We need a suction pool floor cleaner for people with ordinary family pools, up to about 4 x 8 m and 2 m deep. They have a filter pump and no wish to push a brush about. It runs off that pump alone: 4.5 to 6 m³/h, with at most 0.3 bar of suction at the cleaner. It should wander over the whole floor within a four-hour pump run, get itself off steps and ladder feet, and settle right way up however it's dropped in. Grit, leaves and bits up to 7 mm have to go through to the filter. It mustn't scratch a vinyl liner.

Keep it under 470 mm wide and under 2 kg with its first length of hose. That hose is the usual sectional kind: 0.8 m lengths, 150 g each, with a push-on cuff of 38 mm bore. The hose mustn't wind itself up as the cleaner turns. People will haul it out by whatever they can grab, so allow 40 N on the hose or any outer part, in any direction, and 100 N from a hand leaning on the top. It lives in chlorine and sun. Owners should be able to change the parts that wear with nothing more than a screwdriver.

We're planning on 30,000 a year, and it has to leave our door at €15 or less, tooling aside. We're a plastics moulder, with ultrasonic welding and gluing benches. Slides in a mould are fine, but we don't run collapsible or unscrewing cores, and for metal we have only a saw and a drill press.

The designer's answer:

**1. What the water has to do**

The pump is the only source of power. At 4.5 m³/h and 0.3 bar it offers 0.00125 m³/s × 30,000 Pa = 37.5 W at most. That flow must drive the cleaner, hold it down and carry the dirt. The other load cases are 40 N on any outer part in any direction, 100 N on the top, and pressure swings from any valve that shuts. I allow 1.6 bar for those swings.

**2. Step along by stopping water, without gears**

A turbine driving wheels is the obvious alternative. A 40 mm runner with a rim speed of 3 m/s turns at about 1,400 rpm, while 100 mm wheels need about 8 rpm for 2.5 m/min. That is a ratio near 180, or three gear stages with their bearings, all in gritty water. It loses on wear and on the €15.

Instead, one rocking flapper shuts a sloping tube, and the stopped water jolts the cleaner forward. With a single tube, each beat would also stop the pump's flow and the hold on the floor. Two tubes shut in turn keep water moving.

The tubes are 34 x 1.5 mm, 433 mm long and 44 mm between centres. One holds 755 mm² × 433 mm = 0.33 kg of water. At 1.7 m/s that is 0.56 N·s, of which a 45° slope sends 0.39 N·s forward. A 60° slope would leave 0.28 N·s. A 30° slope would put the head's mouth 540 mm ahead of the foot instead of 440 mm, which makes balance harder.

**3. A flapper that can't settle in the middle**

The flapper is a 70 mm wedge with a round nose, rocking 16° between two flat seats. It has no pin to wear: the nose sits in a groove, and guides on the baffle keep it there. The open gap is about 70 × sin 16° = 19 mm by 26 mm, or 500 mm², against 755 mm² in a tube. The water is therefore fastest beside the flapper, and its suction pulls the flapper across. Hard polyurethane cushions the blow and beds grit. I estimate 0.07 N·m to lift it off a seat against 0.013 N·m of friction and weight. A tank test must confirm that.

**4. Hold the floor without sticking to it**

If the rim sealed, 0.3 bar over 0.13 m² would clamp the cleaner down with 3.9 kN. Eight level scoops in the disc's rim, each 8 mm high and 224 mm² in area, stay open. At 4.5 m³/h the water enters at 0.7 m/s, and 240 Pa over 0.13 m² holds the disc with about 30 N.

The disc is soft TPU, 2.2 mm thick and about 421 mm across its leaning rim. Smooth soles lie on the liner, and 72 fins stiffen the rim. It turns freely in a groove between the foot and a soft pad.

**5. Sink, and land upright**

ABS, PP and HDPE barely sink or float. Three stainless bars of 56 g add about 146 g of weight under water. Getting that from ABS at 1.05 g/cm³ would take 3 kg, which breaks the mass limit. Two bars lie in the heel and one ahead. They are flat bar, because a saw and a drill are all they need.

A sealed float of 168 cm³ lifts with about 1.4 N, high above the foot, and rights the cleaner. It hinges on the deflector ring, so it folds against a tube out of the water.

**6. Get off steps and ladders**

The sloping tubes leave an open angle that would hook on a step. An HDPE strap bows across it from foot to head. Three balls on the strap roll sideways along whatever they touch. Above it, a 320 mm PP ring around the upper tube fends off ladders and walls.

**7. Let the hose turn and come off**

Suction pulls the swivel into the head with 0.03 MPa × 1,282 mm² = 38 N. An acetal washer takes this on a PP bush. A running gap is the only seal, so a little clean water leaks in. The bush comes out with a 70° turn by hand. The adapter clicks onto the swivel, and suction draws it tighter.

**Making**

- **ABS mouldings:** body, foot, baffle, head, strap support, swivel spigot and retainer. ABS cements to PVC, so body, tubes and head need no fasteners. The body and head have cores that draw straight out along the water ways.
- **PP mouldings:** ring, float halves, ball halves, bush and adapter halves. Float, balls and adapter are hollow. Without collapsible cores, each is two open shells, ultrasonically welded.
- **TPU mouldings:** disc, foot pad, flapper and hose weight.
- **HDPE mouldings:** strap and screw caps. The strap is moulded in its bow.
- **Acetal moulding:** thrust washer.
- **Sawn stock:** extruded PVC tubes, with no mould to pay for, and the ballast bars, which are also drilled.
- **Bought:** eight stainless tapping screws, a knurled hinge pin and the hose.

All plastics are coloured in the mass and stabilised against sun and chlorine. There are no cables. The only hose is the suction hose.

**Assembly and service**

1. Bed two ballast bars in the foot with epoxy, then cement in the valve body.
2. Screw on the strap support, which clamps the third bar.
3. Lay on the disc, screw on the pad and press in its four caps.
4. Put the flapper in through the pad's mouth and close it in with the baffle and two screws.
5. Weld the float, pin it to the ring, and click the ring onto the body's upper socket.
6. Cement in the tubes. The upper one backs the ring's catches, so they can't let go.
7. Weld the balls round the strap and click its lower end into the support. Then cement the head onto the tubes, in a jig, so that it clicks over the strap's upper end.
8. Turn in the swivel, then add adapter, hose and weight.

The owner reaches the flapper with two screws, leaving pad and disc in place. The disc itself buttons off over the pad by hand.

**Check against the brief**

- **Width under 470 mm:** met, about 421 mm.
- **Mass under 2 kg:** not shown yet. I estimate about 1.84 kg with one hose length and its weight. That is only 8% under, so the pieces' masses must be added up from their modelled volumes.
- **Bits to 7 mm:** met for room; that the flow carries stones of this size is to be tested. The scoops are 8 mm high and the ways behind them larger. Bigger pieces get in only where the soft rim rides over them.
- **Whole floor in four hours:** to be tested. Steps of 7 mm at 6 a second make 2.5 m/min, or about 1 m²/min. Five random passes over 32 m² take under three hours.
- **4.5 to 6 m³/h at 0.3 bar:** to be tested, along with starting from either seat.
- **Upright on the floor:** to be tested. It weighs an estimated 165 g under water, bearing about 31 mm to one side, inside the pad's 61 mm radius. On land it tips forward.
- **Steps and ladder feet:** to be tested in a pool.
- **2 m depth:** to be tested for leaks at the welds. The float's wall sees only 0.02 MPa × 27.5 / 2.2 = 0.25 MPa.
- **100 N on top:** to be tested at the cemented joints. In the tubes, 71 N across × 484 mm, shared by two sections of 1,192 mm³, gives 14 MPa. Rigid PVC yields near 45 MPa.
- **40 N on hose, ring, float or disc:** to be tested. The adapter's catch should hold at least 50 N. The hose's 38 mm cuff, which only pushes on, and the clipped-on weight need the same pull test.
- **40 N on the strap:** to be tested sideways. With ends only 16 mm wide, I estimate 30 MPa there, against about 25 MPa at yield, so they would kink. Lifting in the plane of the bow isn't shown to be safe: there the strap has only 16 × 4.4² / 6 = 52 mm³ against bending, so its worst moment must be worked out. A stiffer strap would give less against steps. So its ends alone are 24 mm wide and 5.4 mm thick, with slots to suit in the support and head. Even if the load were all twist, that leaves 30 × 16 / 24 = 20 MPa. About 33 mm out, the strap is 16 mm wide again. There the support's 32 N has taken 32 × 33 = 1,060 N·mm off an end moment of about 4,200 N·mm, a quarter, which leaves 30 × 0.75 = 22.5 MPa. That is close to yield, and twist needn't fall off along the strap as bending does. The two must be worked out there and combined, and the wide ends made longer if the result passes 25 MPa. A moulded sample must also hold 40 N sideways before release.
- **Hose not winding up:** to be tested under suction.
- **Liner:** only smooth, soft TPU rests on it. To be tested for marks.
- **Chlorine and sun:** to be tested by ageing.
- **Screwdriver service:** met for disc, pad, flapper and swivel. The strap's balls are welded on and can't be changed singly. For them the need stays open: either the whole strap must prove to come out with a screwdriver, or the ball halves must clip together instead.
- **€15:** not costed. Material, machine time, bench work and bought parts must be priced for 30,000 a year. The single moving valve part, sawn tubes, cemented joints and unsealed swivel serve it.

design.py (build123d, millimetres) builds the pieces and their assembly, and ends with product, the parts list, where each made piece names the folder of its shop programs. Its other words: bodies: what moves as one, the first standing still; joins: how the copies of a body hold; joints: a tree, each at 0 in the pose drawn; stops: copies that meet at the end of a range; order: each copy with the way it comes from, and how far; show: about six seconds of the product at work; stands: false if it is held, hung or bolted down; yearly: how many are made in a year; spec: the ratings, loads, sizes and flows of such a product; turn: leaves its place by turning; tools: tool points with their payload. Part 1 of 2:

FILE: design.py
"""Suction pool floor cleaner: twin drive tubes, one rocking flapper, no motor."""
from functools import cache
from math import atan2, cos, degrees, radians, sin, sqrt, tan

from build123d import *


# General
WALL = 2.7
DRAFT = 0.6
PLAY = 0.2
LEAD_IN = 0.6
SCREW_D, SCREW_PITCH, SCREW_PILOT, SCREW_CLEAR = 3.5, 1.3, 2.8, 4  # stainless tapping screws
SCREW_HEAD_D, SCREW_HEAD_H = 6.6, 2.9
SCREW_COLLAR_D, SCREW_COLLAR_T = 9, 0.7  # DIN 968 collar head
FOOT_SCREW_L, SUPPORT_SCREW_L = 16, 22
BOSS_D = 7.6
WELD_SHEAR, WELD_LEAD, WELD_STEP = 0.3, 0.7, 3.2  # shear joint of an ultrasonic weld: the overlap that melts, its lead-in and its depth

# Main axis: stations are measured along the tubes from above the foot's centre
SLOPE = 45
AXIS_Z = 45
TUBE_D, TUBE_WALL, TUBE_PITCH = 34, 1.5, 44
SOCKET_D, SOCKET_BORE = 39.5, 34.1
BODY_END, BODY_SOCKET, LOWER_SOCKET_MORE = 133, 22, 5
HEAD_AT, HEAD_SOCKET, HEAD_L = 524, 20, 98
TUBE_AT = BODY_END - BODY_SOCKET
TUBE_L = HEAD_AT + HEAD_SOCKET - TUBE_AT
TUBE_V = TUBE_PITCH / 2
PASSAGE_D = TUBE_D - 2 * TUBE_WALL + 0.6

# Disc
DISC_R, DISC_T, DISC_TURN = 205, 2.2, -2
DISC_HOLE_R, BEAD_W, BEAD_H = 50, 4, 3.8  # the bead is buttoned over the pad by hand
DISC_TOP, DISC_CROWN_R, DISC_KNEE, DISC_SHOULDER = 21, 72, (116, 13), (159, 11)
RIM_LAND, RIM_LEAN = 3, 0.45
SOLE_R, SOLE_RAMP, SOLE_LEAN = 136, 14, 10  # the finned sectors lie flat on the floor, and the plain ones span them as tunnels
SECTORS, FINS, FIN_PITCH = 8, 9, 3
FIN_R, FIN_RAMP, FIN_H, FIN_ROOT, FIN_TIP = 117, 13, 9.5, 2.8, 2
LOBE_R, LOBE_H = 30, 8  # level scoops, 1800 mm2 in all: at 4.5 to 6 m3/h suction holds the disc with 27 to 50 N
DIMPLE_RS, DIMPLE_SPREAD, DIMPLE_BALL, DIMPLE_DEPTH = (132, 150, 168), 6.8, 14, 0.45

# Foot
FLANGE_R, FLANGE_Z, FLANGE_T, FLANGE_EDGE = 68, 21.5, 3, 2.4
FLOOR_Z = FLANGE_Z + FLANGE_T
FOOT_FRONT = 48
OPENING_W, OPENING_BACK, OPENING_FRONT, OPENING_KEY = 52, -26, 31, 7
SCREW_X, SCREW_Y, BOSS_TOP = 36, 19, 38.5
PAD_SCREWS = [(x, y) for x in (-SCREW_X, SCREW_X) for y in (-SCREW_Y, SCREW_Y)]
BAFFLE_SCREWS = [(x, 0) for x in (-SCREW_X, SCREW_X)]
COLLAR_D, COLLAR_H, TIE_T, TIE_TOP = 6, 3.5, 1.8, 41
COLLAR_Z = FLANGE_Z - COLLAR_H
STOP_X, STOP_RIB_T, STOP_BACK = 27.8, 2.4, -18

# Foot pad, baffle and screw caps
PAD_R, PAD_Z, PAD_T, PAD_WALL = 62, 14.5, 2.3, 3.5
MOUTH_R, NECK_R = 43, DISC_HOLE_R - 0.4  # baffle and flapper come out through the mouth
SHOES, SHOE_ARC, SHOE_W = 6, 36, 6
WELL_D, WELL_BOSS_D, WELL_Z, PAD_SQUEEZE = 9.6, 14.4, 6, 0.2
PRY_W, PRY_H = 4.5, 1.6
CAP_H, CAP_WALL, CAP_GRIP, CAP_RING, CAP_HEAD_R = 5, 1.4, 0.16, 0.12, 6.4
BAFFLE_T, BAFFLE_LAP, BAFFLE_LIP = 2.5, 2, 2
BAFFLE_Z = FLANGE_Z - BAFFLE_T
ORIFICE_W, ORIFICE_L, ORIFICE_OFFSET = 19, 40, 3
GUIDE_X, GUIDE_T, GUIDE_ARC, GUIDE_PLAY = 11.4, 2.8, (218, 242), 1
APRON_Y, APRON_TOP = 28.8, 38

# Valve body and flapper
NOSE_AT, SEAT_ANGLE = 87, 20
NOSE_R, FLAPPER_L, FLAPPER_WALL, SWING = 4, 70, 4, 16
FLAPPER_PLAY, FLAPPER_RIB_AT, FACE_FROM = 0.5, 38, 2.5
POCKET_NOSE_R, POCKET_ANGLE = 1.2, 10.5
PORT_FROM, PORT_W, PORT_L, PORT_DEPTH = 5.2, 19, 44, 3
GROOVE_R = NOSE_R + PLAY
CHAMBER_HALF = 25.2  # at the nose
THROAT_HALF = 12.4  # at the nose; the open gap is narrower than a tube, so its suction pulls the flapper over
CHEEK_T, CHEEK_FROM, VENT_W, VENT_ANGLE = 3.8, -4, 2, 2.5
BACK_SIDE, BACK_CROWN = 28.3, 31  # the back wall runs along the tubes, so that its core draws out
CORE_FROM = -60
SKIRT_Z, SKIRT_BACK, SKIRT_LEAN = 31, -7, 1 / 3
DUCT_FROM, DUCT_V, DUCT_D, DUCT_TO = 22, 16.8, 18, 105
DECK_T = 3.2
LOWER_DECK = dict(z=44, knee=6, r=85, back=-55, corner=(47, -28), side=(44.5, 20), front=(27, 62))
UPPER_DECK = dict(z=57, knee=0, r=78, back=-40, corner=(42.5, -18), side=(38, 25), front=(26, 60))
RIB_T, RIB_R, RIB_WAIST, BODY_RIB_V, HEAD_RIB_V = 2.4, 19, 16.5, 50, 53
BODY_RIBS, HEAD_RIBS, HEAD_RIB_TIP = (108, 120, BODY_END - RIB_T / 2), (1.6, 11, 20.4), 31
RIDGE_T, RIDGE_V = 2.4, 46
SPUD_L, SPUD_PLAY, SPUD_KEY_H = 19, 0.15, 1.4  # the upper socket runs on into the ring's hub
CLICK_W, CLICK_SLIT, CLICK_H, CLICK_L, CLICK_PLAY = 10, 1.4, 0.7, 4, 0.3

# Strap support and ballast
BOX_W, BOX_H, BOX_L, BOX_Z, BOX_WALL = 68, 17.6, 28, 44.5, 2.4
BOX_BEAD, BEAD_YS = 1.2, (-1, 4)
BALLAST_L, BALLAST_H, BALLAST_T = 60, 12, 10  # bright flat bar, h11
BALLAST_SCREW_X, POCKET_W, POCKET_DEPTH = 25, 11.6, 5
HEEL_Y, HEEL_Z, HEEL_BARS, PEG_D = -34, 23.5, 2, 3.5  # two more bars in the heel sink the float and balance the tubes
BALLAST_FRONT = FOOT_FRONT + BOX_L - POCKET_DEPTH - BOX_WALL
SPOUT_END, DUCT_NOTCH = 104, 9

# Bumper strap and rollers
STRAP_W, STRAP_T, STRAP_Z, STRAP_V = 16, 4.4, 58, -46.5
STRAP_END_W, STRAP_END_T = 24, 5.4  # a sideways pull of 40 N would kink narrower ends
STRAP_CORNERS = [(118, STRAP_Z), (190, 35), (262, 62), (325, 138), (370, 255)]
STRAP_KNEE, STRAP_RADII = 512, (45, 68, 82, 240, 1100, 25)
ROLLER_BACK = (37, 35, 56)  # from the second, third and fourth corner
ROLLER_D, ROLLER_L, ROLLER_WALL = 27, 20, 2
ROLLER_PLAY, JOURNAL_FROM = 0.25, 6  # the strap keeps its full width, and each ball runs on two collars
ROLLER_BORE = STRAP_W + 2 * ROLLER_PLAY
GATE_PAD_D, GATE_PAD_X = 3.4, 9.8
DIRECTOR_H, DIRECTOR_W, DIRECTOR_ARC = 0.4, 0.7, 76  # energy director
KEY_AT, KEY_W, KEY_H, KEY_T = 3.6, 2, 1.5, 1.2
PRONG_L, PRONG_SLIT, BARB_H, BARB_L, STOP_T, STOP_L = 11, (1.2, 2.4), 0.8, 4, 6.4, 2.5

# Deflector ring and float
RING_R, RING_TURN, RIM_W, RIM_T, RIM_TILT, RIM_Z = 160, 12, 11, 4.4, 32, 45
HUB_R, HUB_STEP_R, HUB_STEP_Z, HUB_Z, HUB_WALL = 24.3, 35, 16, 26, 2.6
SPOKES, SPOKE_T, SPOKE_ROWS = 3, 3.6, [(10, 27), (90, 14.5), (RING_R, 8.5)]
HUB_BLEND, RIM_BLEND, RIM_EDGE = 80, 10, 1
EDGE_T, EDGE_H, KEEL_TO, GUSSET_SPREAD = 2.8, 2, 115, 20
LUG_R, LUG_Z, LUG_D, LUG_W = 132, 50, 8.5, 16
PIN_D, PIN_L, KNURL_L, KNURL_TEETH, KNURL_H = 3, 24, 12, 12, 0.05  # the knurl stands 0.15 high and bites into the lug; drawn lower
FLOAT_D, FLOAT_L, FLOAT_WALL, FLOAT_ARM, FLOAT_TILT = 55, 106, 2.2, 66.5, 17
FLOAT_SWING, EAR_T, EAR_R, EAR_HOLE_D = 133, 3.8, 4.5, PIN_D + 0.6
SEAM_BEAD, SEAM_BEAD_L = 0.7, 1.2

# Junction head and swivel
BARREL_D, BARREL_BORE, DOME_AT, DOME_H, DOME_RISE = 52, 45.6, 44, 17, 10
BARREL_RIBS, BARREL_RIB_D, LIP_D, LIP_L = (60, 72), 59, 55, 6
# rows of the Y's legs: station, near side, far side, half width
BRANCH_ROWS = [(22, 2.6, 41.4, 19.4), (29, 3, 40, 19), (38, 3.3, 35, 18.3), (47, 3.7, 28.8, 17.6), (57, 4, 24, 15)]
WAY_ROWS = [(HEAD_SOCKET, TUBE_V - PASSAGE_D / 2, TUBE_V + PASSAGE_D / 2, PASSAGE_D / 2), (29, 6.7, 36.8, 15.6), (38, 7.5, 32, 14.8), (47, 8.6, 25.8, 13.6), (57, 10, 21, 11)]
WASHER_D, WASHER_T = 57, 2.6
BUSH_L, BUSH_FLANGE_T, BUSH_PLAY, JOURNAL_PLAY, SNAP_H = 23, 2, 0.15, 0.25, 0.8
BAYONET_NECK_D, BAYONET_W, BAYONET_T, BAYONET_TURN = 49.6, 26, 1.9, 70
HOOK_W, HOOK_T, PIP_R, PIP_H = 20, 2, 1.5, 0.55
TAB_W, TAB_T, TAB_H = 4, 1.4, 2
STEM_D, RETAINER_L, RETAINER_D, RETAINER_GAP, BORE_D, END_PLAY = 40.4, 8, 45.4, 5, 33, 0.5
SPIGOT_FLANGE_T, SPIGOT_RIBS, SPIGOT_RIB_D, SPIGOT_ROOT_D, SPIGOT_COVE = 2.2, (8, 15, 22), 42, 37, 2.5
CUFF_D, CUFF_L, CUFF_GRIP = 38, 32, 0.045  # push fit of 38 mm (1 1/2 inch) pool hose
FINGER_W, FINGER_L, FINGER_SLIT, FINGER_CATCH, FINGER_NOSE, FINGER_BACK = 17, 16, 1.4, 0.7, 4, 55  # two fingers click into the adapter
SPIGOT_AT = HEAD_AT + HEAD_L + WASHER_T
SPIGOT_SHOULDER, WAIST_AT = 24, 2

# Hose adapter, hose and weight
ADAPTER_D, ADAPTER_NECK_D, ADAPTER_WALL, ADAPTER_L = 42, 44, 2.2, 45
ADAPTER_PLAY = 0.12
RUFF_D, RUFF_AT, RUFF_L = 65, 20, 14
ADAPTER_AT = SPIGOT_AT + SPIGOT_SHOULDER
HOSE_AT = ADAPTER_AT + ADAPTER_L
HOSE_D, HOSE_ROOT_D, HOSE_PITCH, HOSE_TURN = 45, 43.2, 7, 2
HOSE_CUFF_D, HOSE_CUFF_L = 47, 42
HOSE_RUNS = [(HOSE_CUFF_L, 0), (39 * HOSE_PITCH, 32), (57 * HOSE_PITCH, 12)]  # length, bend
WEIGHT_D, WEIGHT_L, WEIGHT_EDGE, WEIGHT_GROOVE = 66, 48, 6, 40
WEIGHT_WALL, WEIGHT_LIP_D, WEIGHT_LIP_L, WEIGHT_RIB_T, WEIGHT_RIBS = 7, 44, 3, 3, (65, 122.5, 180, 237.5, 295)  # under water it takes three quarters of one hose section's lift
WEIGHT_GAP, WEIGHT_FLARE, WEIGHT_TURN = 34, 20, -55  # it clips on from the side

AXIS = Plane((0, 0, AXIS_Z), x_dir=(-1, 0, 0), z_dir=(0, cos(radians(SLOPE)), sin(radians(SLOPE)))).location
LEVEL = AXIS.inverse()
BASE = (Align.CENTER, Align.CENTER, Align.MIN)
K = tan(radians(DRAFT))


def on_axis(station, v=0, x=0):
    return (AXIS * Pos(-x, v, station)).position


def polar(r, angle, centre=(0, 0)):
    return centre[0] + r * cos(radians(angle)), centre[1] + r * sin(radians(angle))


def outline(*points):
    with BuildSketch() as sketch:
        with BuildLine():
            Polyline(*points, close=True)
        make_face()
    return sketch.sketch


def oblong(width, height, corner=0, at=(0, 0)):
    with BuildSketch() as sketch:
        with Locations(at):
            RectangleRounded(width, height, corner) if corner else Rectangle(width, height)
    return sketch.sketch


def turned(section, arc=360):
    """A body of revolution about Z, from a sketch or from (radius, height) corners."""
    section = outline(*section) if isinstance(section, list) else section
    with BuildPart() as part:
        revolve(Rot(0, 0, -arc / 2 if arc < 360 else 0) * (Plane.XZ * section), Axis.Z, arc)
    return part.part


def drawn(sketch, length, plane=Plane.XY, draft=DRAFT):
    """A sketch extruded from a plane, with draft."""
    with BuildPart() as part:
        extrude(sketch, length, taper=draft)
    return plane.location * part.part


def across(side_view, half, draft=DRAFT):
    """A side view drawn to both sides of the parting plane x = 0."""
    with BuildPart() as part:
        add(drawn(side_view, half, Plane.YZ, draft))
        mirror(about=Plane.YZ)
    return part.part


def rim_height(r):
    """The top of the disc's plain sectors, outside the knee."""
    (r0, z0), (r1, z1) = DISC_SHOULDER, DISC_KNEE if r < DISC_SHOULDER[0] else (DISC_R - RIM_LAND, DISC_T)
    return z0 + (z1 - z0) * (r - r0) / (r1 - r0)


def disc_side(drop, closing):
    """The disc's face of revolution, lowered by drop and closed by further corners."""
    points = [(DISC_HOLE_R + BEAD_W, DISC_TOP), (DISC_CROWN_R, DISC_TOP), DISC_KNEE, DISC_SHOULDER, (DISC_R - RIM_LAND, DISC_T)]
    points = [(r, z - drop) for r, z in points]
    with BuildSketch() as sketch:
        with BuildLine():
            FilletPolyline(*points, radius=25)
            Polyline(points[-1], (DISC_R, DISC_T - drop), *closing, points[0])
        make_face()
    return turned(sketch.sketch)


def sectors(shape, between=False):
    """A copy in the middle of each plain sector, or of each finned one between them."""
    return [Rot(0, 0, 360 / SECTORS * (k + between / 2)) * shape for k in range(SECTORS)]


def lobes(wall):
    """The scoops in the middle of the plain sectors; their roof is level, so that what goes in passes through."""
    return sectors(Solid.make_cylinder(LOBE_R + wall, DISC_R + 10 - SOLE_R + 4, Plane((SOLE_R - 4, 0, LOBE_H - LOBE_R), x_dir=(0, 0, -1), z_dir=(1, 0, 0))))


FIN_ARC = (FINS - 1) * FIN_PITCH


def sole():
    """The smooth underside of a finned sector."""
    start, end = SOLE_R - SOLE_RAMP - 3, DISC_R - RIM_LAND / 2
    side = outline((start, rim_height(start) - 1), (SOLE_R - 1, 0), (end, 0), (end, rim_height(start)))
    plan = outline((0, 0), polar(2 * DISC_R, -FIN_ARC / 2), polar(2 * DISC_R, FIN_ARC / 2))
    with BuildPart() as part:
        add(turned(side, 2 * FIN_ARC))
        loft([Pos(-(FIN_TIP / 2 + z * tan(radians(SOLE_LEAN))) / sin(radians(FIN_ARC / 2)), 0, z) * plan.face() for z in (-1, DISC_TOP)], mode=Mode.INTERSECT)
    return part.part


@cache
def disc_envelope(top=40):
    """All that lies above the disc's underside and inside its leaning rim."""
    bead = DISC_TOP - BEAD_H
    closing = [(DISC_R + RIM_LEAN * DISC_TOP, DISC_TOP), (DISC_R + RIM_LEAN * DISC_TOP, top), (DISC_HOLE_R, top),
               (DISC_HOLE_R, bead + LEAD_IN), (DISC_HOLE_R + LEAD_IN, bead), (DISC_HOLE_R + BEAD_W - 1, bead)]
    with BuildPart() as part:
        add(disc_side(DISC_T, closing))
        add(lobes(0), mode=Mode.SUBTRACT)
        add(sectors(sole(), True))
    return part.part


@cache
def disc_relief():
    """The disc's upper side, solid below: web, fins, scoops and dimples."""
    low, out, deep = -DISC_T, DISC_R + 12, FIN_H + DISC_KNEE[1]
    with BuildSketch() as section:
        Trapezoid(FIN_ROOT, deep, degrees(atan2(deep, (FIN_ROOT - FIN_TIP) / 2)), align=(Align.CENTER, Align.MAX))
        fillet(section.vertices().group_by(Axis.Y)[-1], FIN_TIP / 2 - 0.1)
    start, end = Vector(FIN_R - 3, 0, rim_height(FIN_R - 3) + FIN_H), Vector(out - 2, 0, DISC_T + FIN_H)
    with BuildPart() as fin:
        extrude(Plane(start, x_dir=(0, 1, 0), z_dir=end - start) * section.sketch, (end - start).length)
        ramp = outline((FIN_R - FIN_RAMP, rim_height(FIN_R) - FIN_H), (FIN_R + 2 * FIN_RAMP, rim_height(FIN_R) + 2 * FIN_H - 1), (FIN_R - FIN_RAMP, 3 * FIN_H))
        extrude(Plane.XZ * ramp, FIN_ROOT, both=True, mode=Mode.SUBTRACT)
    brink = SOLE_R - SOLE_RAMP
    hollow = turned([(brink, rim_height(brink) + 0.5), (SOLE_R, DISC_T), (out + 1, DISC_T), (out + 1, rim_height(brink) + 0.5)], FIN_ARC)
    with BuildPart() as part:
        add(disc_side(0, [(out, DISC_T), (out, 3 * low), (DISC_HOLE_R - 1, 3 * low), (DISC_HOLE_R - 1, DISC_TOP)]))
        spots = [(*polar(r, 360 / SECTORS * k + side * DIMPLE_SPREAD), rim_height(r) + DIMPLE_BALL - DIMPLE_DEPTH) for k in range(SECTORS) for side in (-1, 1) for r in DIMPLE_RS]
        with Locations(*spots):
            Sphere(DIMPLE_BALL, rotation=(90, 0, 0), mode=Mode.SUBTRACT)
        add(lobes(DISC_T))
        add(sectors(hollow, True), mode=Mode.SUBTRACT)
        add([copy for n in range(FINS) for copy in sectors(Rot(0, 0, FIN_PITCH * n - FIN_ARC / 2) * fin.part, True)])
    return part.part


def make_disc():
    with BuildPart() as part:
        add(disc_relief())
        add(disc_envelope(), mode=Mode.INTERSECT)
    return part.part


def seat_vee(radius, back=CORE_FROM - 5):
    """The V of the two seats with its round nose, as a side view of the valve body."""
    v, s = polar(radius, SEAT_ANGLE, (0, NOSE_AT))
    wide = v + (s - back) * tan(radians(SEAT_ANGLE))
    with BuildSketch() as sketch:
        with BuildLine():
            ThreePointArc((v, s), (0, NOSE_AT + radius), (-v, s))
            Polyline((-v, s), (-wide, back), (wide, back), (v, s))
        make_face()
    return sketch.sketch


def chamber_prism(grow):
    """Side walls and bowed back of the flapper chamber, grown by a wall."""
    more = grow + (NOSE_AT - CORE_FROM) * K
    half, side, crown = CHAMBER_HALF + more, BACK_SIDE + more, BACK_CROWN + more
    with BuildSketch() as sketch:
        with BuildLine():
            ThreePointArc((half, side), (0, crown), (-half, side))
            Polyline((-half, side), (-half, -3 * crown), (half, -3 * crown), (half, side))
        make_face()
        fillet(sketch.vertices().group_by(Axis.Y)[-1], 1.8 + grow)
    return drawn(sketch.sketch, NOSE_AT + 10 - CORE_FROM, Plane.XY.offset(CORE_FROM))


def port_land():
    """Cuts the upper port's narrow end back square to its seat, so that it ends in a land and no feather edge."""
    v, station = polar(GROOVE_R, SEAT_ANGLE, (0, NOSE_AT))
    seat = Plane((0, v, station), x_dir=(-1, 0, 0), z_dir=(0, *polar(1, SEAT_ANGLE)))
    with BuildPart() as part:
        with BuildSketch(seat.offset(-1)), Locations((0, -PORT_FROM - PORT_L / 2)):
            Ellipse(PORT_W / 2, PORT_L / 2)
            Rectangle(PORT_L, PORT_L, align=(Align.CENTER, Align.MIN), mode=Mode.INTERSECT)
        extrude(amount=PORT_DEPTH + 1)
    return part.part


def cheeks():
    """The throat's two walls beside the flapper; a notch in each, which the flapper covers, lets the air out of the room behind it."""
    top = NOSE_AT + GROOVE_R + 1
    downward = Plane((0, 0, top), x_dir=(1, 0, 0), z_dir=(0, 0, -1))
    tip, mouth = VENT_W / 2, VENT_W / 2 + (top - CHEEK_FROM) * tan(radians(VENT_ANGLE))
    with BuildPart() as part:
        with GridLocations(2 * THROAT_HALF + CHEEK_T, 0, 2, 1):
            add(drawn(oblong(CHEEK_T + 2 * (top - NOSE_AT) * K, 4 * BACK_CROWN), top - CHEEK_FROM, downward))
        extrude(Plane.YZ * outline((tip, top), (-tip, top), (-mouth, CHEEK_FROM), (mouth, CHEEK_FROM)), CHAMBER_HALF, both=True, mode=Mode.SUBTRACT)
        with Locations(LEVEL * Pos(0, 0, SKIRT_Z + 1)):
            Box(200, 400, 200, align=BASE, mode=Mode.INTERSECT)
    return part.part


@cache
def chamber_room():
    with BuildPart() as part:
        extrude(Plane.YZ * seat_vee(GROOVE_R), 2 * CHAMBER_HALF, both=True)
        add(chamber_prism(0), mode=Mode.INTERSECT)
        add(cheeks(), mode=Mode.SUBTRACT)
        add([port_land(), Rot(0, 0, 180) * port_land()])
    return part.part


def duct(side, small, large, end):
    """The tapering way from a seat to its tube."""
    with BuildPart() as part:
        for station, v, d in ((DUCT_FROM, DUCT_V, small), (end, TUBE_V, large)):
            with BuildSketch(Plane((0, side * v, station), x_dir=(0, -side, 0), z_dir=(0, 0, 1))):
                Circle(d / 2)
        loft(ruled=True)
    return part.part


def socket_bore(depth):
    """A cement socket for the 34 mm tube, from its floor at z = 0 to its mouth."""
    r = SOCKET_BORE / 2
    mouth = r + depth * K
    return turned([(0, 0), (r, 0), (mouth, depth - LEAD_IN), (mouth + LEAD_IN, depth), (0, depth)])


def deck_side(deck, thick):
    """A plate of the body seen from the side: level at the back, swept up at the front."""
    z, knee, r = deck["z"], deck["knee"], deck["r"]
    centre, back = (knee, z + r), deck["back"] - 5
    with BuildSketch() as sketch:
        with BuildLine():
            Polyline((knee, z + thick), (back, z + thick), (back, z), (knee, z))
            CenterArc(centre, r, -90, 65)
            Line(polar(r, -25, centre), polar(r - thick, -25, centre))
            CenterArc(centre, r - thick, -90, 65)
        make_face()
    return across(sketch.sketch, 50)


def deck_plan(deck, inset=0):
    (cx, cy), (sx, sy), (fx, fy) = deck["corner"], deck["side"], deck["front"]
    cx, cy, sx, sy, fx, fy = cx - inset, cy + inset / 2, sx - inset, sy - inset / 5, fx - inset, fy - inset / 2
    with BuildSketch() as sketch:
        with BuildLine():
            ThreePointArc((-cx, cy), (0, deck["back"] + inset), (cx, cy))
            for way in (1, -1):
                ThreePointArc((way * cx, cy), (way * sx, sy), (way * fx, fy))
            Polyline((fx, fy), (0, fy + 4), (-fx, fy))
        make_face()
        fillet([v for v in sketch.vertices() if abs(abs(v.X) - cx) < 0.01], 8 - inset)
    return sketch.sketch


def deck_plate(deck):
    with BuildPart() as part:
        add(deck_side(deck, DECK_T))
        extrude(deck_plan(deck), 130, mode=Mode.INTERSECT)
    return part.part


def socket_rib(station, plan):
    """A cross rib that stands out from the sockets."""
    with BuildPart() as part:
        add(across(oblong(3 * HEAD_RIB_V, RIB_T, at=(0, station)), RIB_R + 1))
        extrude(Pos(0, 0, station) * plan, RIB_T, both=True, mode=Mode.INTERSECT)
    return part.part


def socket_end(side):
    return BODY_END + (LOWER_SOCKET_MORE if side < 0 else SPUD_L + CLICK_PLAY)


def slits(width, slit, length):
    """Two slits along X, from z = 0 downward, which free a finger on each side of a tube."""
    downward = Plane((0, 0, 0), x_dir=(1, 0, 0), z_dir=(0, 0, -1))
    return [drawn(oblong(2 * SOCKET_D, slit, at=(0, way * (width + slit) / 2)), length, downward) for way in (1, -1)]


def barbs(section, width):
    """A barb on each of these fingers."""
    with BuildPart() as part:
        add(turned(section))
        Box(2 * SOCKET_D, width, 400, mode=Mode.INTERSECT)
    return part.part


def skirt_back(z):
    return SKIRT_BACK - (z - SKIRT_Z) * SKIRT_LEAN


def make_valve_body():
    r, top, bore = SOCKET_D / 2, socket_end(1), SOCKET_BORE / 2 + (socket_end(1) - TUBE_AT) * K
    crest = r + SPUD_PLAY + CLICK_H
    deck_z = LOWER_DECK["z"] + DECK_T / 2
    above = outline((-70, deck_z), (skirt_back(deck_z), deck_z), (SKIRT_BACK, SKIRT_Z), (120, SKIRT_Z), (120, 130), (-70, 130))
    with BuildPart() as part:
        # flapper chamber
        add(across(seat_vee(GROOVE_R + WALL + 0.3), 2 * CHAMBER_HALF))
        add(chamber_prism(WALL), mode=Mode.INTERSECT)
        add(LEVEL * across(above, 2 * CHAMBER_HALF), mode=Mode.INTERSECT)
        # swept plates
        add([LEVEL * deck_plate(deck) for deck in (LOWER_DECK, UPPER_DECK)])
        # ducts, sockets and the web between them
        for side in (1, -1):
            add(duct(side, DUCT_D + 2 * WALL, SOCKET_D, DUCT_TO))
            with Locations(Location((0, side * TUBE_V, DUCT_TO), (0, 0, -90 * side))):
                Cylinder(SOCKET_D / 2, socket_end(side) - DUCT_TO, align=BASE)
        with Locations((0, 0, NOSE_AT + GROOVE_R + 1)):
            Box(WALL, 10, BODY_END - NOSE_AT - GROOVE_R - 1, align=BASE)
        # ridge and cross ribs on the upper duct
        ridge = outline((TUBE_V, 12), (BACK_CROWN + WALL + 0.5, 12), (BACK_CROWN + WALL + 0.5, DUCT_FROM + 8), (TUBE_V + SOCKET_D / 2 + 2, BODY_RIBS[0]),
                        (RIDGE_V, BODY_RIBS[0]), (RIDGE_V, BODY_RIBS[-1]), (TUBE_V, BODY_RIBS[-1]))
        extrude(Plane.YZ * ridge, RIDGE_T / 2, both=True)
        with BuildSketch(mode=Mode.PRIVATE) as plan:
            SlotCenterPoint((0, (TUBE_V + BODY_RIB_V - RIB_R) / 2), (0, TUBE_V), 2 * RIB_R)
        add([socket_rib(station, plan.sketch) for station in BODY_RIBS])
        # water ways
        add(chamber_room(), mode=Mode.SUBTRACT)
        for side in (1, -1):
            add(duct(side, DUCT_D, PASSAGE_D, TUBE_AT), mode=Mode.SUBTRACT)
            add(Pos(0, side * TUBE_V, TUBE_AT) * socket_bore(socket_end(side) - TUBE_AT), mode=Mode.SUBTRACT)
        # a key clocks the deflector ring, and two fingers click over its ledge; the tube then locks them
        extrude(Plane.YZ * oblong(SPUD_KEY_H + 1, SPUD_L - 2, 0, (TUBE_V + r + (SPUD_KEY_H - 1) / 2, BODY_END + SPUD_L / 2 - 2)), RIDGE_T / 2, both=True)
        with Locations((0, TUBE_V, top)):
            add(barbs([(bore, -1), (r - 0.5, -1), (r - 0.5, 0), (crest, 0), (crest - 0.05, 1), (r - 0.5, CLICK_L), (bore + LEAD_IN, CLICK_L), (bore + 0.05, CLICK_L - LEAD_IN)], CLICK_W + CLICK_SLIT))
        with Locations((0, TUBE_V, top + CLICK_L)):
            add(slits(CLICK_W, CLICK_SLIT, CLICK_L + SPUD_L - 1), mode=Mode.SUBTRACT)
    return part.part


FLAPPER_ANGLE = SEAT_ANGLE - SWING / 2
FLAPPER_HALF = THROAT_HALF - FLAPPER_PLAY


def wedge(nose, length, angle, face=None):
    """A wedge from the side: its round nose at the origin, its tail toward -Y; its faces may stand further out than the nose."""
    face = face or nose
    right = [polar(nose, angle), *([polar(FACE_FROM, angle - 90, polar(face, angle))] if face > nose else []), polar(sqrt(length ** 2 - face ** 2), angle - 90, polar(face, angle))]
    left = [(-u, w) for u, w in right]
    with BuildSketch() as sketch:
        with BuildLine():
            ThreePointArc(right[0], (0, nose), left[0])
            Polyline(*right)
            Polyline(*left)
            ThreePointArc(right[-1], (0, -length), left[-1])
        make_face()
    return sketch.sketch


def flapper_pockets(way):
    """Two pockets in one side, which reach to the middle web; dirt in the stream can't enter them."""
    with BuildSketch() as sketch:
        add(wedge(POCKET_NOSE_R, FLAPPER_L - FLAPPER_WALL, POCKET_ANGLE))
        add(oblong(FLAPPER_L, FLAPPER_WALL - 1, at=(0, -FLAPPER_RIB_AT)), mode=Mode.SUBTRACT)
    inward = Plane((way * (THROAT_HALF + 1), 0, 0), x_dir=(0, -way, 0), z_dir=(-way, 0, 0))
    return [drawn(face, THROAT_HALF + 1 - FLAPPER_WALL / 2, inward) for face in sketch.faces()]


def make_flapper():
    """A closed wedge whose faces lie flat on the seats."""
    top, low = NOSE_R + 1, -FLAPPER_L - 1
    with BuildPart() as part:
        extrude(Plane.YZ * wedge(NOSE_R, FLAPPER_L, FLAPPER_ANGLE, GROOVE_R), 2 * FLAPPER_HALF, both=True)
        front = outline(*[(way * (FLAPPER_HALF - z * K), z) for way, z in ((1, top), (1, low), (-1, low), (-1, top))])
        extrude(Plane.XZ * front, FLAPPER_L / 2, both=True, mode=Mode.INTERSECT)
        add(flapper_pockets(1) + flapper_pockets(-1), mode=Mode.SUBTRACT)
    return part.part


def pedestal(*levels):
    """The lower plate's outline, ruled between (height, inset) levels."""
    with BuildPart() as part:
        loft([Pos(0, 0, z) * deck_plan(LOWER_DECK, inset).face() for z, inset in levels], ruled=True)
    return part.part


def pedestal_room():
    """The hollow of the foot, which widens upward."""
    top = 70
    downward = Plane((0, 0, top), x_dir=(-1, 0, 0), z_dir=(0, 0, -1))
    with BuildPart() as part:
        add(pedestal((FLOOR_Z, WALL + 0.4), (top, WALL - 0.6)))
        add(drawn(oblong(200, 200, at=(0, FOOT_FRONT - WALL + 0.4 - 100)), top - FLOOR_Z, downward), mode=Mode.INTERSECT)
    return part.part


def opening(grow=0, keyed=True):
    """The foot's service opening; one corner is cut off, so that the baffle fits one way only."""
    with BuildSketch() as sketch:
        add(oblong(OPENING_W + 2 * grow, OPENING_FRONT - OPENING_BACK + 2 * grow, 3 + grow, (0, (OPENING_FRONT + OPENING_BACK) / 2)))
        if keyed:
            with Locations((-OPENING_W / 2, OPENING_BACK)):
                Rectangle(OPENING_KEY * sqrt(2) - 2 * grow, 4 * OPENING_KEY, rotation=45, mode=Mode.SUBTRACT)
    return sketch.sketch


def screw_pilot(depth):
    r, lean = SCREW_PILOT / 2, depth / 2 * K
    return turned([(0, 0), (r + 0.5, 0), (r + lean, LEAD_IN), (r - lean, depth), (0, depth)])


FORWARD = Plane((0, 0, BOX_Z), x_dir=(-1, 0, 0), z_dir=(0, 1, 0))


def make_foot():
    skirt = CHAMBER_HALF + WALL + (NOSE_AT + 15) * K + PLAY
    with BuildPart() as part:
        # pedestal, cut to the body's lower plate and duct
        add(pedestal((FLANGE_Z + 1, -0.1), (60, 0.9)))
        with Locations((0, FOOT_FRONT, 0)):
            Box(200, 100, 200, align=(Align.CENTER, Align.MIN, Align.CENTER), mode=Mode.SUBTRACT)
        add(pedestal_room(), mode=Mode.SUBTRACT)
        # screw bosses, and ties that locate the body's skirt
        with BuildPart(mode=Mode.PRIVATE) as ties:
            for way in (1, -1):
                for y in (-SCREW_Y, 0, SCREW_Y):
                    near = SCREW_X if y < 0 else skirt - (TIE_TOP - FLOOR_Z) * K + 0.2
                    add(drawn(oblong(50 - near, TIE_T + 0.4, at=(way * (50 + near) / 2, y)), (BOSS_TOP - 1 if y < 0 else TIE_TOP) - FLOOR_Z + 1, Plane.XY.offset(FLOOR_Z - 1)))
            extrude(deck_plan(LOWER_DECK, WALL / 2), 70, mode=Mode.INTERSECT)
        add(ties.part)
        with Locations(*[(x, y, FLOOR_Z - 1) for x, y in PAD_SCREWS + BAFFLE_SCREWS]):
            Cone(BOSS_D / 2 + 0.2, BOSS_D / 2, BOSS_TOP - FLOOR_Z + 1, align=BASE)
        # two stops behind the skirt locate the body fore and aft
        with BuildPart(mode=Mode.PRIVATE) as stops:
            for way in (1, -1):
                add(drawn(oblong(STOP_RIB_T, 60, at=(way * STOP_X, 0)), TIE_TOP - FLOOR_Z + 1, Plane.XY.offset(FLOOR_Z - 1)))
            side = outline(*[(skirt_back(z) + PLAY, z) for z in (FLOOR_Z - 1, TIE_TOP)], (skirt_back(TIE_TOP) - WALL, TIE_TOP), (STOP_BACK, FLOOR_Z - 1))
            extrude(Plane.YZ * side, 2 * STOP_X, both=True, mode=Mode.INTERSECT)
        add(stops.part)
        add(deck_side(LOWER_DECK, 45), mode=Mode.SUBTRACT)
        add(AXIS * duct(-1, DUCT_D + 2 * WALL + PLAY, SOCKET_D + PLAY, DUCT_TO), mode=Mode.SUBTRACT)
        # round flange with the service opening
        with BuildSketch(mode=Mode.PRIVATE) as flange:
            add(outline((0, FLANGE_Z), (FLANGE_R, FLANGE_Z), (FLANGE_R, FLANGE_Z + FLANGE_EDGE), (FOOT_FRONT - 4, FLOOR_Z + 0.1), (0, FLOOR_Z + 0.1)))
            fillet(flange.vertices().group_by(Axis.X)[-1].sort_by(Axis.Y)[-1], 1.2)
        add(turned(flange.sketch))
        extrude(Pos(0, 0, FLANGE_Z) * opening(), FLANGE_T + 1, mode=Mode.SUBTRACT)
        # collars run through the soft pad, so that the screws tighten on them; pilot holes
        with Locations(*[(x, y, COLLAR_Z) for x, y in PAD_SCREWS]):
            Cone(COLLAR_D / 2, COLLAR_D / 2 + 0.2, COLLAR_H, align=BASE)
        add([Pos(x, y, COLLAR_Z) * screw_pilot(BOSS_TOP - 2 - COLLAR_Z) for x, y in PAD_SCREWS], mode=Mode.SUBTRACT)
        add([Pos(x, y, FLANGE_Z) * screw_pilot(BOSS_TOP - 1.5 - FLANGE_Z) for x, y in BAFFLE_SCREWS], mode=Mode.SUBTRACT)
        # bed and pegs for the heel's ballast, which the body's lower plate shuts in; both leave room for the epoxy
        extrude(Pos(0, 0, HEEL_Z) * oblong(BALLAST_L + 3 * PLAY, BALLAST_H + 3 * PLAY, at=(0, HEEL_Y)), FLANGE_T, mode=Mode.SUBTRACT)
        peg, high = PEG_D / 2, HEEL_BARS * BALLAST_T - 3
        with Locations(*[(x, HEEL_Y, HEEL_Z) for x in (-BALLAST_SCREW_X, BALLAST_SCREW_X)]):
            add(turned([(0, 0), (peg, 0), (peg - high * K, high - LEAD_IN), (peg - high * K - 0.4, high), (0, high)]))
        # bosses for the ballast and the strap support
        seat = BALLAST_FRONT - BALLAST_T
        for x in (-BALLAST_SCREW_X, BALLAST_SCREW_X):
            with Locations(FORWARD.location * Pos(x, 0, FOOT_FRONT - 1)):
                Cone(BOSS_D / 2 + 0.2, BOSS_D / 2, seat - FOOT_FRONT + 1, align=BASE)
            add(FORWARD.location * Pos(x, 0, seat) * Rot(180, 0, 0) * screw_pilot(seat - FOOT_FRONT + 0.5), mode=Mode.SUBTRACT)
    return part.part


def make_baffle():
    nose = on_axis(NOSE_AT)
    back, front = [polar(FLAPPER_L + GUIDE_PLAY, angle, (nose.Y, nose.Z)) for angle in GUIDE_ARC]
    with BuildSketch() as guide:
        with BuildLine():
            RadiusArc(front, back, FLAPPER_L + GUIDE_PLAY)
            Polyline(back, (back[0] - 3, back[1]), (back[0] - 14, FLANGE_Z - 1), (front[0] + 2, FLANGE_Z - 1), (front[0] + 1.5, front[1] - 1.2), front)
        make_face()
    with BuildPart() as part:
        with BuildSketch(Plane.XY.offset(BAFFLE_Z)):
            add(opening(BAFFLE_LAP, keyed=False))
            SlotCenterToCenter(2 * SCREW_X, SCREW_COLLAR_D + 1)
        extrude(amount=BAFFLE_T)
        # lip in the foot's opening
        add(drawn(opening(-PLAY), FLANGE_T - 0.5, Plane.XY.offset(FLANGE_Z), 3))
        extrude(Pos(0, 0, FLANGE_Z) * opening(-PLAY - BAFFLE_LIP), FLANGE_T, mode=Mode.SUBTRACT)
        # two guides keep the flapper's nose in its groove
        with BuildPart(mode=Mode.PRIVATE) as guides:
            for x in (-GUIDE_X, GUIDE_X):
                add(drawn(oblong(GUIDE_T, 120, at=(x, 0)), 50, Plane.XY.offset(FLANGE_Z - 1)))
            extrude(Plane.YZ * guide.sketch, OPENING_W, both=True, mode=Mode.INTERSECT)
        add(guides.part)
        # an apron between the guides turns the stream along the flapper's lower face
        add(drawn(oblong(2 * GUIDE_X, GUIDE_T, at=(0, APRON_Y)), APRON_TOP - FLANGE_Z + 1, Plane.XY.offset(FLANGE_Z - 1)))
        # the offset orifice aims the stream at the flapper's tail
        extrude(Pos(0, 0, BAFFLE_Z) * oblong(ORIFICE_W, ORIFICE_L, 9, (0, ORIFICE_OFFSET)), BAFFLE_T, mode=Mode.SUBTRACT)
        with Locations(*[(x, y, BAFFLE_Z) for x, y in BAFFLE_SCREWS]):
            Cylinder(SCREW_CLEAR / 2, BAFFLE_T, align=BASE, mode=Mode.SUBTRACT)
    return part.part


WELL_SEAT = COLLAR_Z - PAD_SQUEEZE

def make_foot_pad():
    top, lean = PAD_Z + PAD_T, 0.3
    downward = Plane((0, 0, PAD_Z), x_dir=(1, 0, 0), z_dir=(0, 0, -1))
    with BuildPart() as part:
        # plate, and the neck on which the disc turns
        add(turned([(MOUTH_R, PAD_Z), (PAD_R, PAD_Z), (PAD_R - 0.05, top - LEAD_IN), (PAD_R - LEAD_IN, top), (NECK_R, top), (NECK_R - 0.1, FLANGE_Z - LEAD_IN), (NECK_R - LEAD_IN, FLANGE_Z),
                    (NECK_R - PAD_WALL + 0.2, FLANGE_Z), (NECK_R - PAD_WALL, top), (MOUTH_R + 0.1, top)]))
        # six shoes, four of them in line with the screws; the channels between them are clear
        with BuildPart(mode=Mode.PRIVATE) as shoe:
            r = PAD_R - 1 - SHOE_W / 2
            with BuildSketch(mode=Mode.PRIVATE) as tread:
                SlotArc(Edge.make_circle(r, start_angle=degrees(SHOE_W / 2 / r) - SHOE_ARC / 2, end_angle=SHOE_ARC / 2 - degrees(SHOE_W / 2 / r)), SHOE_W)
            add(drawn(tread.sketch, PAD_Z, downward, 2))
            add(drawn(oblong(r - MOUTH_R - 3, SHOE_W, 1.5, ((r + MOUTH_R + 3) / 2, 0)), PAD_Z, downward, 2))
        with PolarLocations(0, SHOES, start_angle=180 / SHOES):
            add(shoe.part)
        # screw wells, each with a notch for prising its cap out
        boss, well, hole = WELL_BOSS_D / 2, WELL_D / 2, COLLAR_D / 2 + 0.1
        with Locations(*PAD_SCREWS):
            add(turned([(0, WELL_Z), (boss - lean, WELL_Z), (boss, PAD_Z), (boss - lean, FLANGE_Z), (0, FLANGE_Z)]))
            add(turned([(0, 0), (CAP_HEAD_R + 2 * PLAY, 0), (CAP_HEAD_R + PLAY, WELL_Z), (well + 0.4, WELL_Z), (well, WELL_Z + LEAD_IN), (well - (WELL_SEAT - WELL_Z - LEAD_IN) * K, WELL_SEAT),
                        (hole, WELL_SEAT), (hole + 0.25, FLANGE_Z), (0, FLANGE_Z)]), mode=Mode.SUBTRACT)
        for x, y in PAD_SCREWS:
            add(Pos(x, y, WELL_Z) * Rot(0, 0, degrees(atan2(-y, -x))) * drawn(oblong(boss + 1, PRY_W, at=((boss + 1) / 2, 0)), PRY_H, draft=3), mode=Mode.SUBTRACT)
    return part.part


def make_screw_cap():
    r, head = (WELL_D + CAP_GRIP) / 2, CAP_HEAD_R
    ring = [(r - z * K + rise, z) for z, rise in ((CAP_H / 2 - 0.5, 0), (CAP_H / 2, CAP_RING), (CAP_H / 2 + 1.5, 0))]  # it beds into the soft pad
    with BuildPart() as part:
        add(turned([(0, -CAP_WALL), (head - 0.3, -CAP_WALL), (head, 0.3 - CAP_WALL), (head, 0), (r, 0), *ring, (r - 0.5, CAP_H),
                    (r - CAP_WALL, CAP_H), (r - CAP_WALL - 0.1, 0), (0, 0)]))
    return part.part


def make_screw(length, collar=False):
    r, head, rim = SCREW_D / 2, SCREW_HEAD_D / 2, SCREW_COLLAR_D / 2
    bearing = [(rim, 0), (rim, SCREW_COLLAR_T), (head, SCREW_COLLAR_T)] if collar else [(head, 0)]
    with BuildPart() as part:
        add(turned([(0, -length), (0.35, -length), (r, 0.8 * SCREW_D - length), (r, 0), *bearing, (head, 1.7), (2.25, SCREW_HEAD_H), (0, SCREW_HEAD_H)]))
        with Locations((0, 0, SCREW_HEAD_H)), PolarLocations(0, 2, angular_range=180):
            Box(3.6, 0.8, 3, mode=Mode.SUBTRACT)
    return part.part


def make_ballast():
    with BuildPart() as part:
        Box(BALLAST_L, BALLAST_H, BALLAST_T, align=BASE)
        with GridLocations(2 * BALLAST_SCREW_X, 0, 2, 1):
            Cylinder(SCREW_CLEAR / 2, BALLAST_T, align=BASE, mode=Mode.SUBTRACT)
    return part.part


SLOT_W, SLOT_T = STRAP_END_W + 2 * PLAY, STRAP_T + 2 * PLAY
SPOUT_FROM, SPOUT_TO, SPOUT_Y = BOX_L - BOX_WALL, SPOUT_END - FOOT_FRONT, STRAP_Z - BOX_Z
SPOUT_W = SLOT_W + 2 * BOX_WALL + 1


def support_room():
    """The ballast's room and the notch for the duct, open toward the foot."""
    wide, high = BOX_W - 2 * BOX_WALL, BOX_H - 2 * BOX_WALL
    with BuildPart() as part:
        add(drawn(oblong(wide, high, 1), BALLAST_FRONT - FOOT_FRONT))
        add(drawn(oblong(2 * BALLAST_SCREW_X - POCKET_W - 2 * BOX_WALL, high - 0.6, 1), SPOUT_FROM))
        add(drawn(oblong(SPOUT_W + 2, BOX_H, at=(0, BOX_H - 0.9)), SPOUT_FROM))
        add(drawn(oblong(SPOUT_W - 1, BOX_H, at=(0, BOX_H / 2)), DUCT_NOTCH))
    return part.part


def strap_slot():
    long = SPOUT_TO - SPOUT_FROM
    return drawn(oblong(SLOT_W + 2 * long * K, SLOT_T + 2 * long * K, at=(0, SPOUT_Y)), long, Plane((0, 0, SPOUT_TO), x_dir=(-1, 0, 0), z_dir=(0, 0, -1)))


def make_strap_support():
    """Z points forward from the foot's front wall, Y upward."""
    high = SLOT_T + 2 * BOX_WALL + 1
    with BuildPart() as part:
        add(drawn(oblong(BOX_W, BOX_H, 3), BOX_L))
        fillet(part.edges().group_by(Axis.Z)[-1], 1)
        for y in BEAD_YS:
            add(drawn(oblong(BOX_W + 2 * BOX_BEAD, 2, 0.5, (0, y)), BOX_L - 4))
        # spout for the strap, on two gussets
        add(drawn(oblong(SPOUT_W, high, 2, (0, SPOUT_Y)), SPOUT_TO - SPOUT_FROM, Plane.XY.offset(SPOUT_FROM)))
        gusset = outline((-BOX_H / 2 + 2, SPOUT_FROM), (SPOUT_Y - 3.5, SPOUT_FROM), (SPOUT_Y - 3.5, SPOUT_TO - 3), (SPOUT_Y - high / 2, SPOUT_TO - 3), (-BOX_H / 2 + 2, BOX_L))
        with BuildPart(mode=Mode.PRIVATE) as gussets:
            for way in (-1, 1):
                add(drawn(oblong(BOX_WALL, 60, at=(way * (SLOT_W / 2 + 0.5), 0)), SPOUT_TO - SPOUT_FROM, Plane.XY.offset(SPOUT_FROM)))
            extrude(Plane.YZ * gusset, SPOUT_W, both=True, mode=Mode.INTERSECT)
        add(gussets.part)
        add(support_room(), mode=Mode.SUBTRACT)
        add(strap_slot(), mode=Mode.SUBTRACT)
        # screw pockets
        for x in (-BALLAST_SCREW_X, BALLAST_SCREW_X):
            add(drawn(oblong(POCKET_W, POCKET_W, 3, (x, 0)), POCKET_DEPTH, Plane((0, 0, BOX_L), x_dir=(-1, 0, 0), z_dir=(0, 0, -1)), 2), mode=Mode.SUBTRACT)
            with Locations((x, 0, 0)):
                Cylinder(SCREW_CLEAR / 2, BOX_L, align=BASE, mode=Mode.SUBTRACT)
    return part.part


def side_point(point):
    return Vector(0, *point)


STRAP_POINTS = [side_point((SPOUT_END, STRAP_Z)), *map(side_point, STRAP_CORNERS), on_axis(STRAP_KNEE, STRAP_V), on_axis(HEAD_AT, STRAP_V)]
ROLLER_PLACES = [Plane(b - (b - a).normalized() * back, x_dir=(1, 0, 0), z_dir=b - a).location for a, b, back in zip(STRAP_POINTS[1:], STRAP_POINTS[2:], ROLLER_BACK)]


def strap_tongue(length):
    """A stop and two barbed prongs, along +Z from the mouth of their slot."""
    half, root, mouth = STRAP_T / 2, PRONG_SLIT[0] / 2, PRONG_SLIT[1] / 2
    tip = length + BARB_L
    right = [(STOP_T / 2, 0), (half, 0), (half, length), (half + BARB_H, length), (half + BARB_H, length + 0.6), (half - 0.1, tip), (mouth, tip), (root, tip - PRONG_L)]
    side = outline((half - 0.5, -STOP_L - 1), (STOP_T / 2, -STOP_L + 1), *right, *[(-y, z) for y, z in right[::-1]], (-STOP_T / 2, -STOP_L + 1), (0.5 - half, -STOP_L - 1))
    return across(side, STRAP_END_W / 2)


def strap_run(line, width, thickness):
    """The strap along its whole path, with draft to both sides and rounded edges."""
    half, thick = width / 2 - 0.2, thickness / 2
    with BuildSketch() as section:
        add(outline((half, thick - 0.3), (0, thick), (-half, thick - 0.3), (-half, 0.3 - thick), (0, -thick), (half, 0.3 - thick)))
        fillet([v for v in section.vertices() if abs(v.X) > 1], 1.2)
    with BuildPart() as part:
        sweep(Plane(line @ 0, x_dir=(1, 0, 0), z_dir=line % 0) * section.sketch, line)
    return part.part


def strap_end(run, at, facing):
    """One end of a wider run, from its slot's mouth; it narrows until it fades into the strap."""
    right = [(STRAP_END_W / 2 + 1, -10), (STRAP_END_W / 2 + 1, 20), (STRAP_W / 2 - 1, 34), (1, 39)]
    plan = outline(*right, *[(-x, y) for x, y in right[::-1]])
    with BuildPart() as part:
        add(run)
        extrude(Plane(at, x_dir=(1, 0, 0), z_dir=facing) * plan, 60, both=True, mode=Mode.INTERSECT)
    return part.part


def make_bumper_strap():
    with BuildLine() as path:
        FilletPolyline(STRAP_POINTS[0] + Vector(0, 1, 0), *STRAP_POINTS[1:-1], on_axis(HEAD_AT - 1, STRAP_V), radius=STRAP_RADII)
    wider = strap_run(path.line, STRAP_END_W, STRAP_END_T)
    ball, journal = ROLLER_D / 2 - ROLLER_WALL - ROLLER_PLAY, STRAP_W / 2
    collar = [(0, JOURNAL_FROM - 0.3), (sqrt(ball ** 2 - JOURNAL_FROM ** 2), JOURNAL_FROM), (journal, sqrt(ball ** 2 - journal ** 2)), (journal, ROLLER_L / 2 - 0.3), (0, ROLLER_L / 2)]
    collars = [turned([(r, way * z) for r, z in collar]) for way in (1, -1)]
    with BuildPart() as part:
        add(strap_run(path.line, STRAP_W, STRAP_T))
        add(strap_end(wider, STRAP_POINTS[0], (0, 0, 1)))
        add(strap_end(wider, STRAP_POINTS[-1], (0, 1, 0)))
        with Locations(*ROLLER_PLACES):
            add(collars)
        # the third ball hides the gate
        with Locations(ROLLER_PLACES[-1] * Rot(0, 90, 0)):
            Cone(GATE_PAD_D / 2 + 0.2, GATE_PAD_D / 2, GATE_PAD_X, align=BASE)
        add(Plane(STRAP_POINTS[0], x_dir=(1, 0, 0), z_dir=(0, -1, 0)).location * strap_tongue(SPOUT_TO - SPOUT_FROM + PLAY))
        add(AXIS * Pos(0, STRAP_V, HEAD_AT + HEAD_RIBS[0] - RIB_T / 2) * strap_tongue(HEAD_RIBS[-1] - HEAD_RIBS[0] + RIB_T + PLAY))
    return part.part


def roller_ball(inset):
    with BuildPart() as part:
        Sphere(ROLLER_D / 2 - inset, rotation=(0, 0, -90))
    return part.part


def make_roller_half():
    """Two of these are welded round two collars of the strap; the seam lies in y = 0."""
    r, bore, mid = ROLLER_D / 2, ROLLER_BORE / 2, ROLLER_D / 2 - ROLLER_WALL / 2
    reach = sqrt((r - ROLLER_WALL) ** 2 - (KEY_AT + KEY_T / 2) ** 2) - 0.15
    with BuildPart() as part:
        add(roller_ball(0))
        add(roller_ball(ROLLER_WALL), mode=Mode.SUBTRACT)
        add(Rot(0, 0, -90) * turned([(0, -r), (r, -r), (r, -ROLLER_L / 2 + 0.3), (bore, -ROLLER_L / 2), (bore, ROLLER_L / 2), (r, ROLLER_L / 2 - 0.3), (r, r), (0, r)]), mode=Mode.SUBTRACT)
        split(bisect_by=Plane.XZ, keep=Keep.BOTTOM)
        # two fins find the other half's wall
        with BuildPart(mode=Mode.PRIVATE) as fin:
            extrude(Pos(0, 0, KEY_AT) * outline((reach - KEY_W, -KEY_H), (reach - 0.4, -KEY_H), (reach, 0), (ROLLER_D, 0), (reach - KEY_W - 0.3, ROLLER_D)), KEY_T / 2, both=True)
            add(roller_ball(ROLLER_WALL / 2), mode=Mode.INTERSECT)
        add([fin.part, Rot(0, 180, 0) * fin.part])
        # each half has the energy director for one side of the seam; it is drawn as moulded, and melts into the other half
        add(Rot(90, 0, 0) * turned([(mid - DIRECTOR_W / 2, 0), (mid, DIRECTOR_H), (mid + DIRECTOR_W / 2, 0)], DIRECTOR_ARC))
    return part.part


def make_drive_tube():
    with BuildPart() as part:
        with BuildSketch():
            Circle(TUBE_D / 2)
            Circle(TUBE_D / 2 - TUBE_WALL, mode=Mode.SUBTRACT)
        extrude(amount=TUBE_L)
    return part.part


# the rim's section leans outward; RIM_CREST is the centre of its outermost rounding
RIM_CREST = (RING_R - RIM_EDGE, RIM_Z)
RIM_CHIN = polar(RIM_EDGE * sqrt(2), RIM_TILT - 45, RIM_CREST)
RIM_HEEL = polar(-RIM_W, RIM_TILT, RIM_CHIN)
RIM_BROW, RIM_KNEE = [polar(RIM_T, RIM_TILT + 90, corner) for corner in (RIM_CHIN, RIM_HEEL)]
WINDOW_R = RIM_KNEE[0] - 1


def dish_height(r):
    """The middle of the spokes' thickness."""
    return HUB_Z + (RIM_KNEE[1] - SPOKE_T / 2 - HUB_Z) * (r - HUB_STEP_R) / (RIM_KNEE[0] - HUB_STEP_R)


def ring_window(grow=0):
    """The opening between two spokes, opposite the one along +Y, with its blends."""
    with BuildSketch() as spoke:
        with BuildLine():
            for way in (1, -1):
                ThreePointArc(*[(way * (w - grow), r) for r, w in SPOKE_ROWS])
            for r, w in (SPOKE_ROWS[0], SPOKE_ROWS[-1]):
                Line((w - grow, r), (grow - w, r))
        make_face()
    with BuildSketch() as sketch:
        Circle(WINDOW_R + grow)
        with PolarLocations(0, SPOKES):
            add(spoke.sketch, mode=Mode.SUBTRACT)
    with BuildSketch() as window:
        add(sketch.faces().sort_by(Axis.Y)[0])
        corners = window.vertices().sort_by_distance((0, 0, 0))
        fillet(corners[1:], RIM_BLEND + grow)
        fillet(window.vertices().sort_by_distance((0, 0, 0))[0], HUB_BLEND + grow)
    return window.sketch


def make_deflector_ring():
    """The spoke that carries the float points along +Y."""
    t, bore, well = SPOKE_T / 2, SOCKET_D / 2 + SPUD_PLAY, HUB_R - HUB_WALL
    downward = Plane((0, 0, RIM_Z), x_dir=(-1, 0, 0), z_dir=(0, 0, -1))
    notch = (*polar(TUBE_PITCH, -90 - RING_TURN), HUB_STEP_Z - 1)
    with BuildSketch() as section:
        add(outline(RIM_BROW, RIM_CHIN, RIM_HEEL, (RIM_HEEL[0] - 0.1, RIM_HEEL[1] - EDGE_H), (HUB_STEP_R + 15, HUB_STEP_Z + 0.3), (HUB_R - 1, HUB_STEP_Z + 0.3),
                    (HUB_R - 1, HUB_Z + t), (HUB_STEP_R, HUB_Z + t), RIM_KNEE))
        fillet(section.vertices().sort_by(Axis.X)[-2:], RIM_EDGE)
    with BuildPart() as wheel:
        # rim and dished spokes, with a flange under each edge
        add(turned(section.sketch))
        with BuildPart(mode=Mode.PRIVATE) as hollow:
            add(turned([(HUB_R - 2, 0), (WINDOW_R + 1, 0), (WINDOW_R + 0.5, dish_height(WINDOW_R + 0.5) - t), (HUB_STEP_R, HUB_Z - t), (HUB_R - 2, HUB_Z - t)]))
            with PolarLocations(0, SPOKES):
                add(drawn(ring_window(EDGE_T + 0.5), RIM_Z + 1, downward), mode=Mode.SUBTRACT)
            with Locations(notch):
                Cone(TUBE_D / 2 + EDGE_T + 4 * PLAY, TUBE_D / 2 + EDGE_T + 5 * PLAY, 16, align=BASE, mode=Mode.SUBTRACT)
            gusset = drawn(oblong(EDGE_T + 0.5, HUB_STEP_R - HUB_R + 2, at=(0, (HUB_STEP_R + HUB_R) / 2 - 2)), RIM_Z, downward)
            with PolarLocations(0, SPOKES):
                add([Rot(0, 0, way * GUSSET_SPREAD) * gusset for way in (1, -1)], mode=Mode.SUBTRACT)
        add(hollow.part, mode=Mode.SUBTRACT)
        with PolarLocations(0, SPOKES):
            add(drawn(ring_window(), RIM_Z, downward, -DRAFT), mode=Mode.SUBTRACT)
    with BuildPart() as keel:
        extrude(Plane.YZ * outline((HUB_R - 1, HUB_STEP_Z + 0.6), (HUB_STEP_R + 15, HUB_STEP_Z + 0.6), (KEEL_TO, dish_height(KEEL_TO)), (HUB_STEP_R, HUB_Z), (HUB_R - 1, HUB_Z)), EDGE_T, both=True)
        add(drawn(oblong(EDGE_T + 0.5, 2 * RING_R), RIM_Z, downward), mode=Mode.INTERSECT)
    foot = dish_height(LUG_R)
    with BuildSketch() as lug:
        with BuildLine():
            ThreePointArc((LUG_R + LUG_D / 2, LUG_Z), (LUG_R, LUG_Z + LUG_D / 2), (LUG_R - LUG_D / 2, LUG_Z))
            Polyline((LUG_R - LUG_D / 2, LUG_Z), (LUG_R - LUG_D / 2 - 0.3, foot - 0.5), (LUG_R + LUG_D / 2 + 0.3, foot + 0.5), (LUG_R + LUG_D / 2, LUG_Z))
        make_face()
    with BuildPart() as part:
        # hub: it fits the body's upper socket, whose fingers click over the ledge
        add(turned([(bore + SPUD_L * K + 0.4, 0), (HUB_R - 0.3, 0), (HUB_R, HUB_Z - t), (HUB_STEP_R - HUB_WALL, HUB_Z - t), (HUB_STEP_R - HUB_WALL + 0.2, HUB_STEP_Z),
                    (HUB_STEP_R - 0.2, HUB_STEP_Z), (HUB_STEP_R, HUB_Z - t), (HUB_STEP_R, HUB_Z + t), (well + 1, HUB_Z + t), (well + 0.1, HUB_Z), (well, SPUD_L),
                    (bore, SPUD_L), (bore + SPUD_L * K, 1)]))
        add(wheel.part)
        with PolarLocations(0, SPOKES):
            add(keel.part)
        # keyway
        add(Rot(0, 0, -RING_TURN) * drawn(oblong(RIDGE_T + PLAY + 2 * SPUD_L * K, 2 * SPUD_KEY_H + 0.8, at=(0, SOCKET_D / 2)), SPUD_L), mode=Mode.SUBTRACT)
        # notch for the lower tube
        with Locations(notch):
            Cone(TUBE_D / 2 + 3 * PLAY, TUBE_D / 2 + 2 * PLAY, 16, align=BASE, mode=Mode.SUBTRACT)
        # float lug, cored from below
        with BuildPart(mode=Mode.PRIVATE) as post:
            extrude(Plane.YZ * lug.sketch, LUG_W, both=True)
            add(drawn(oblong(LUG_W, 2 * LUG_D, at=(0, LUG_R)), 25, Plane.XY.offset(foot - 2)), mode=Mode.INTERSECT)
        add(post.part)
        add(lug_pocket(), mode=Mode.SUBTRACT)
        with Locations((0, LUG_R, LUG_Z)):
            Cylinder(PIN_D / 2, 2 * LUG_W, rotation=(0, 90, 0), mode=Mode.SUBTRACT)
    return part.part


def lug_pocket():
    start = dish_height(LUG_R) - SPOKE_T
    return drawn(oblong(LUG_W - 2 * HUB_WALL, LUG_D - 4.4, 1, (0, LUG_R)), LUG_Z - PIN_D / 2 - 2 - start, Plane.XY.offset(start), 1.5)


def egg(inset, way):
    """Half of the float, from its seam toward its tip (1) or its hinge (-1)."""
    with BuildSketch() as quarter:
        Ellipse(FLOAT_D / 2 - inset, FLOAT_L / 2 - inset)
        Rectangle(FLOAT_L, FLOAT_L, align=(Align.MIN, Align.MIN if way > 0 else Align.MAX), mode=Mode.INTERSECT)
    return turned(quarter.sketch)


FLOAT_TONGUE_R = FLOAT_D / 2 - 0.9


def seam_bead(way):
    """A low ledge at the seam, for the welding horn and its nest."""
    r = FLOAT_D / 2
    return turned([(r - 1, 0), (r + SEAM_BEAD, 0), (r + SEAM_BEAD - 0.05, way * SEAM_BEAD_L), (r - 1, way * SEAM_BEAD_L)])
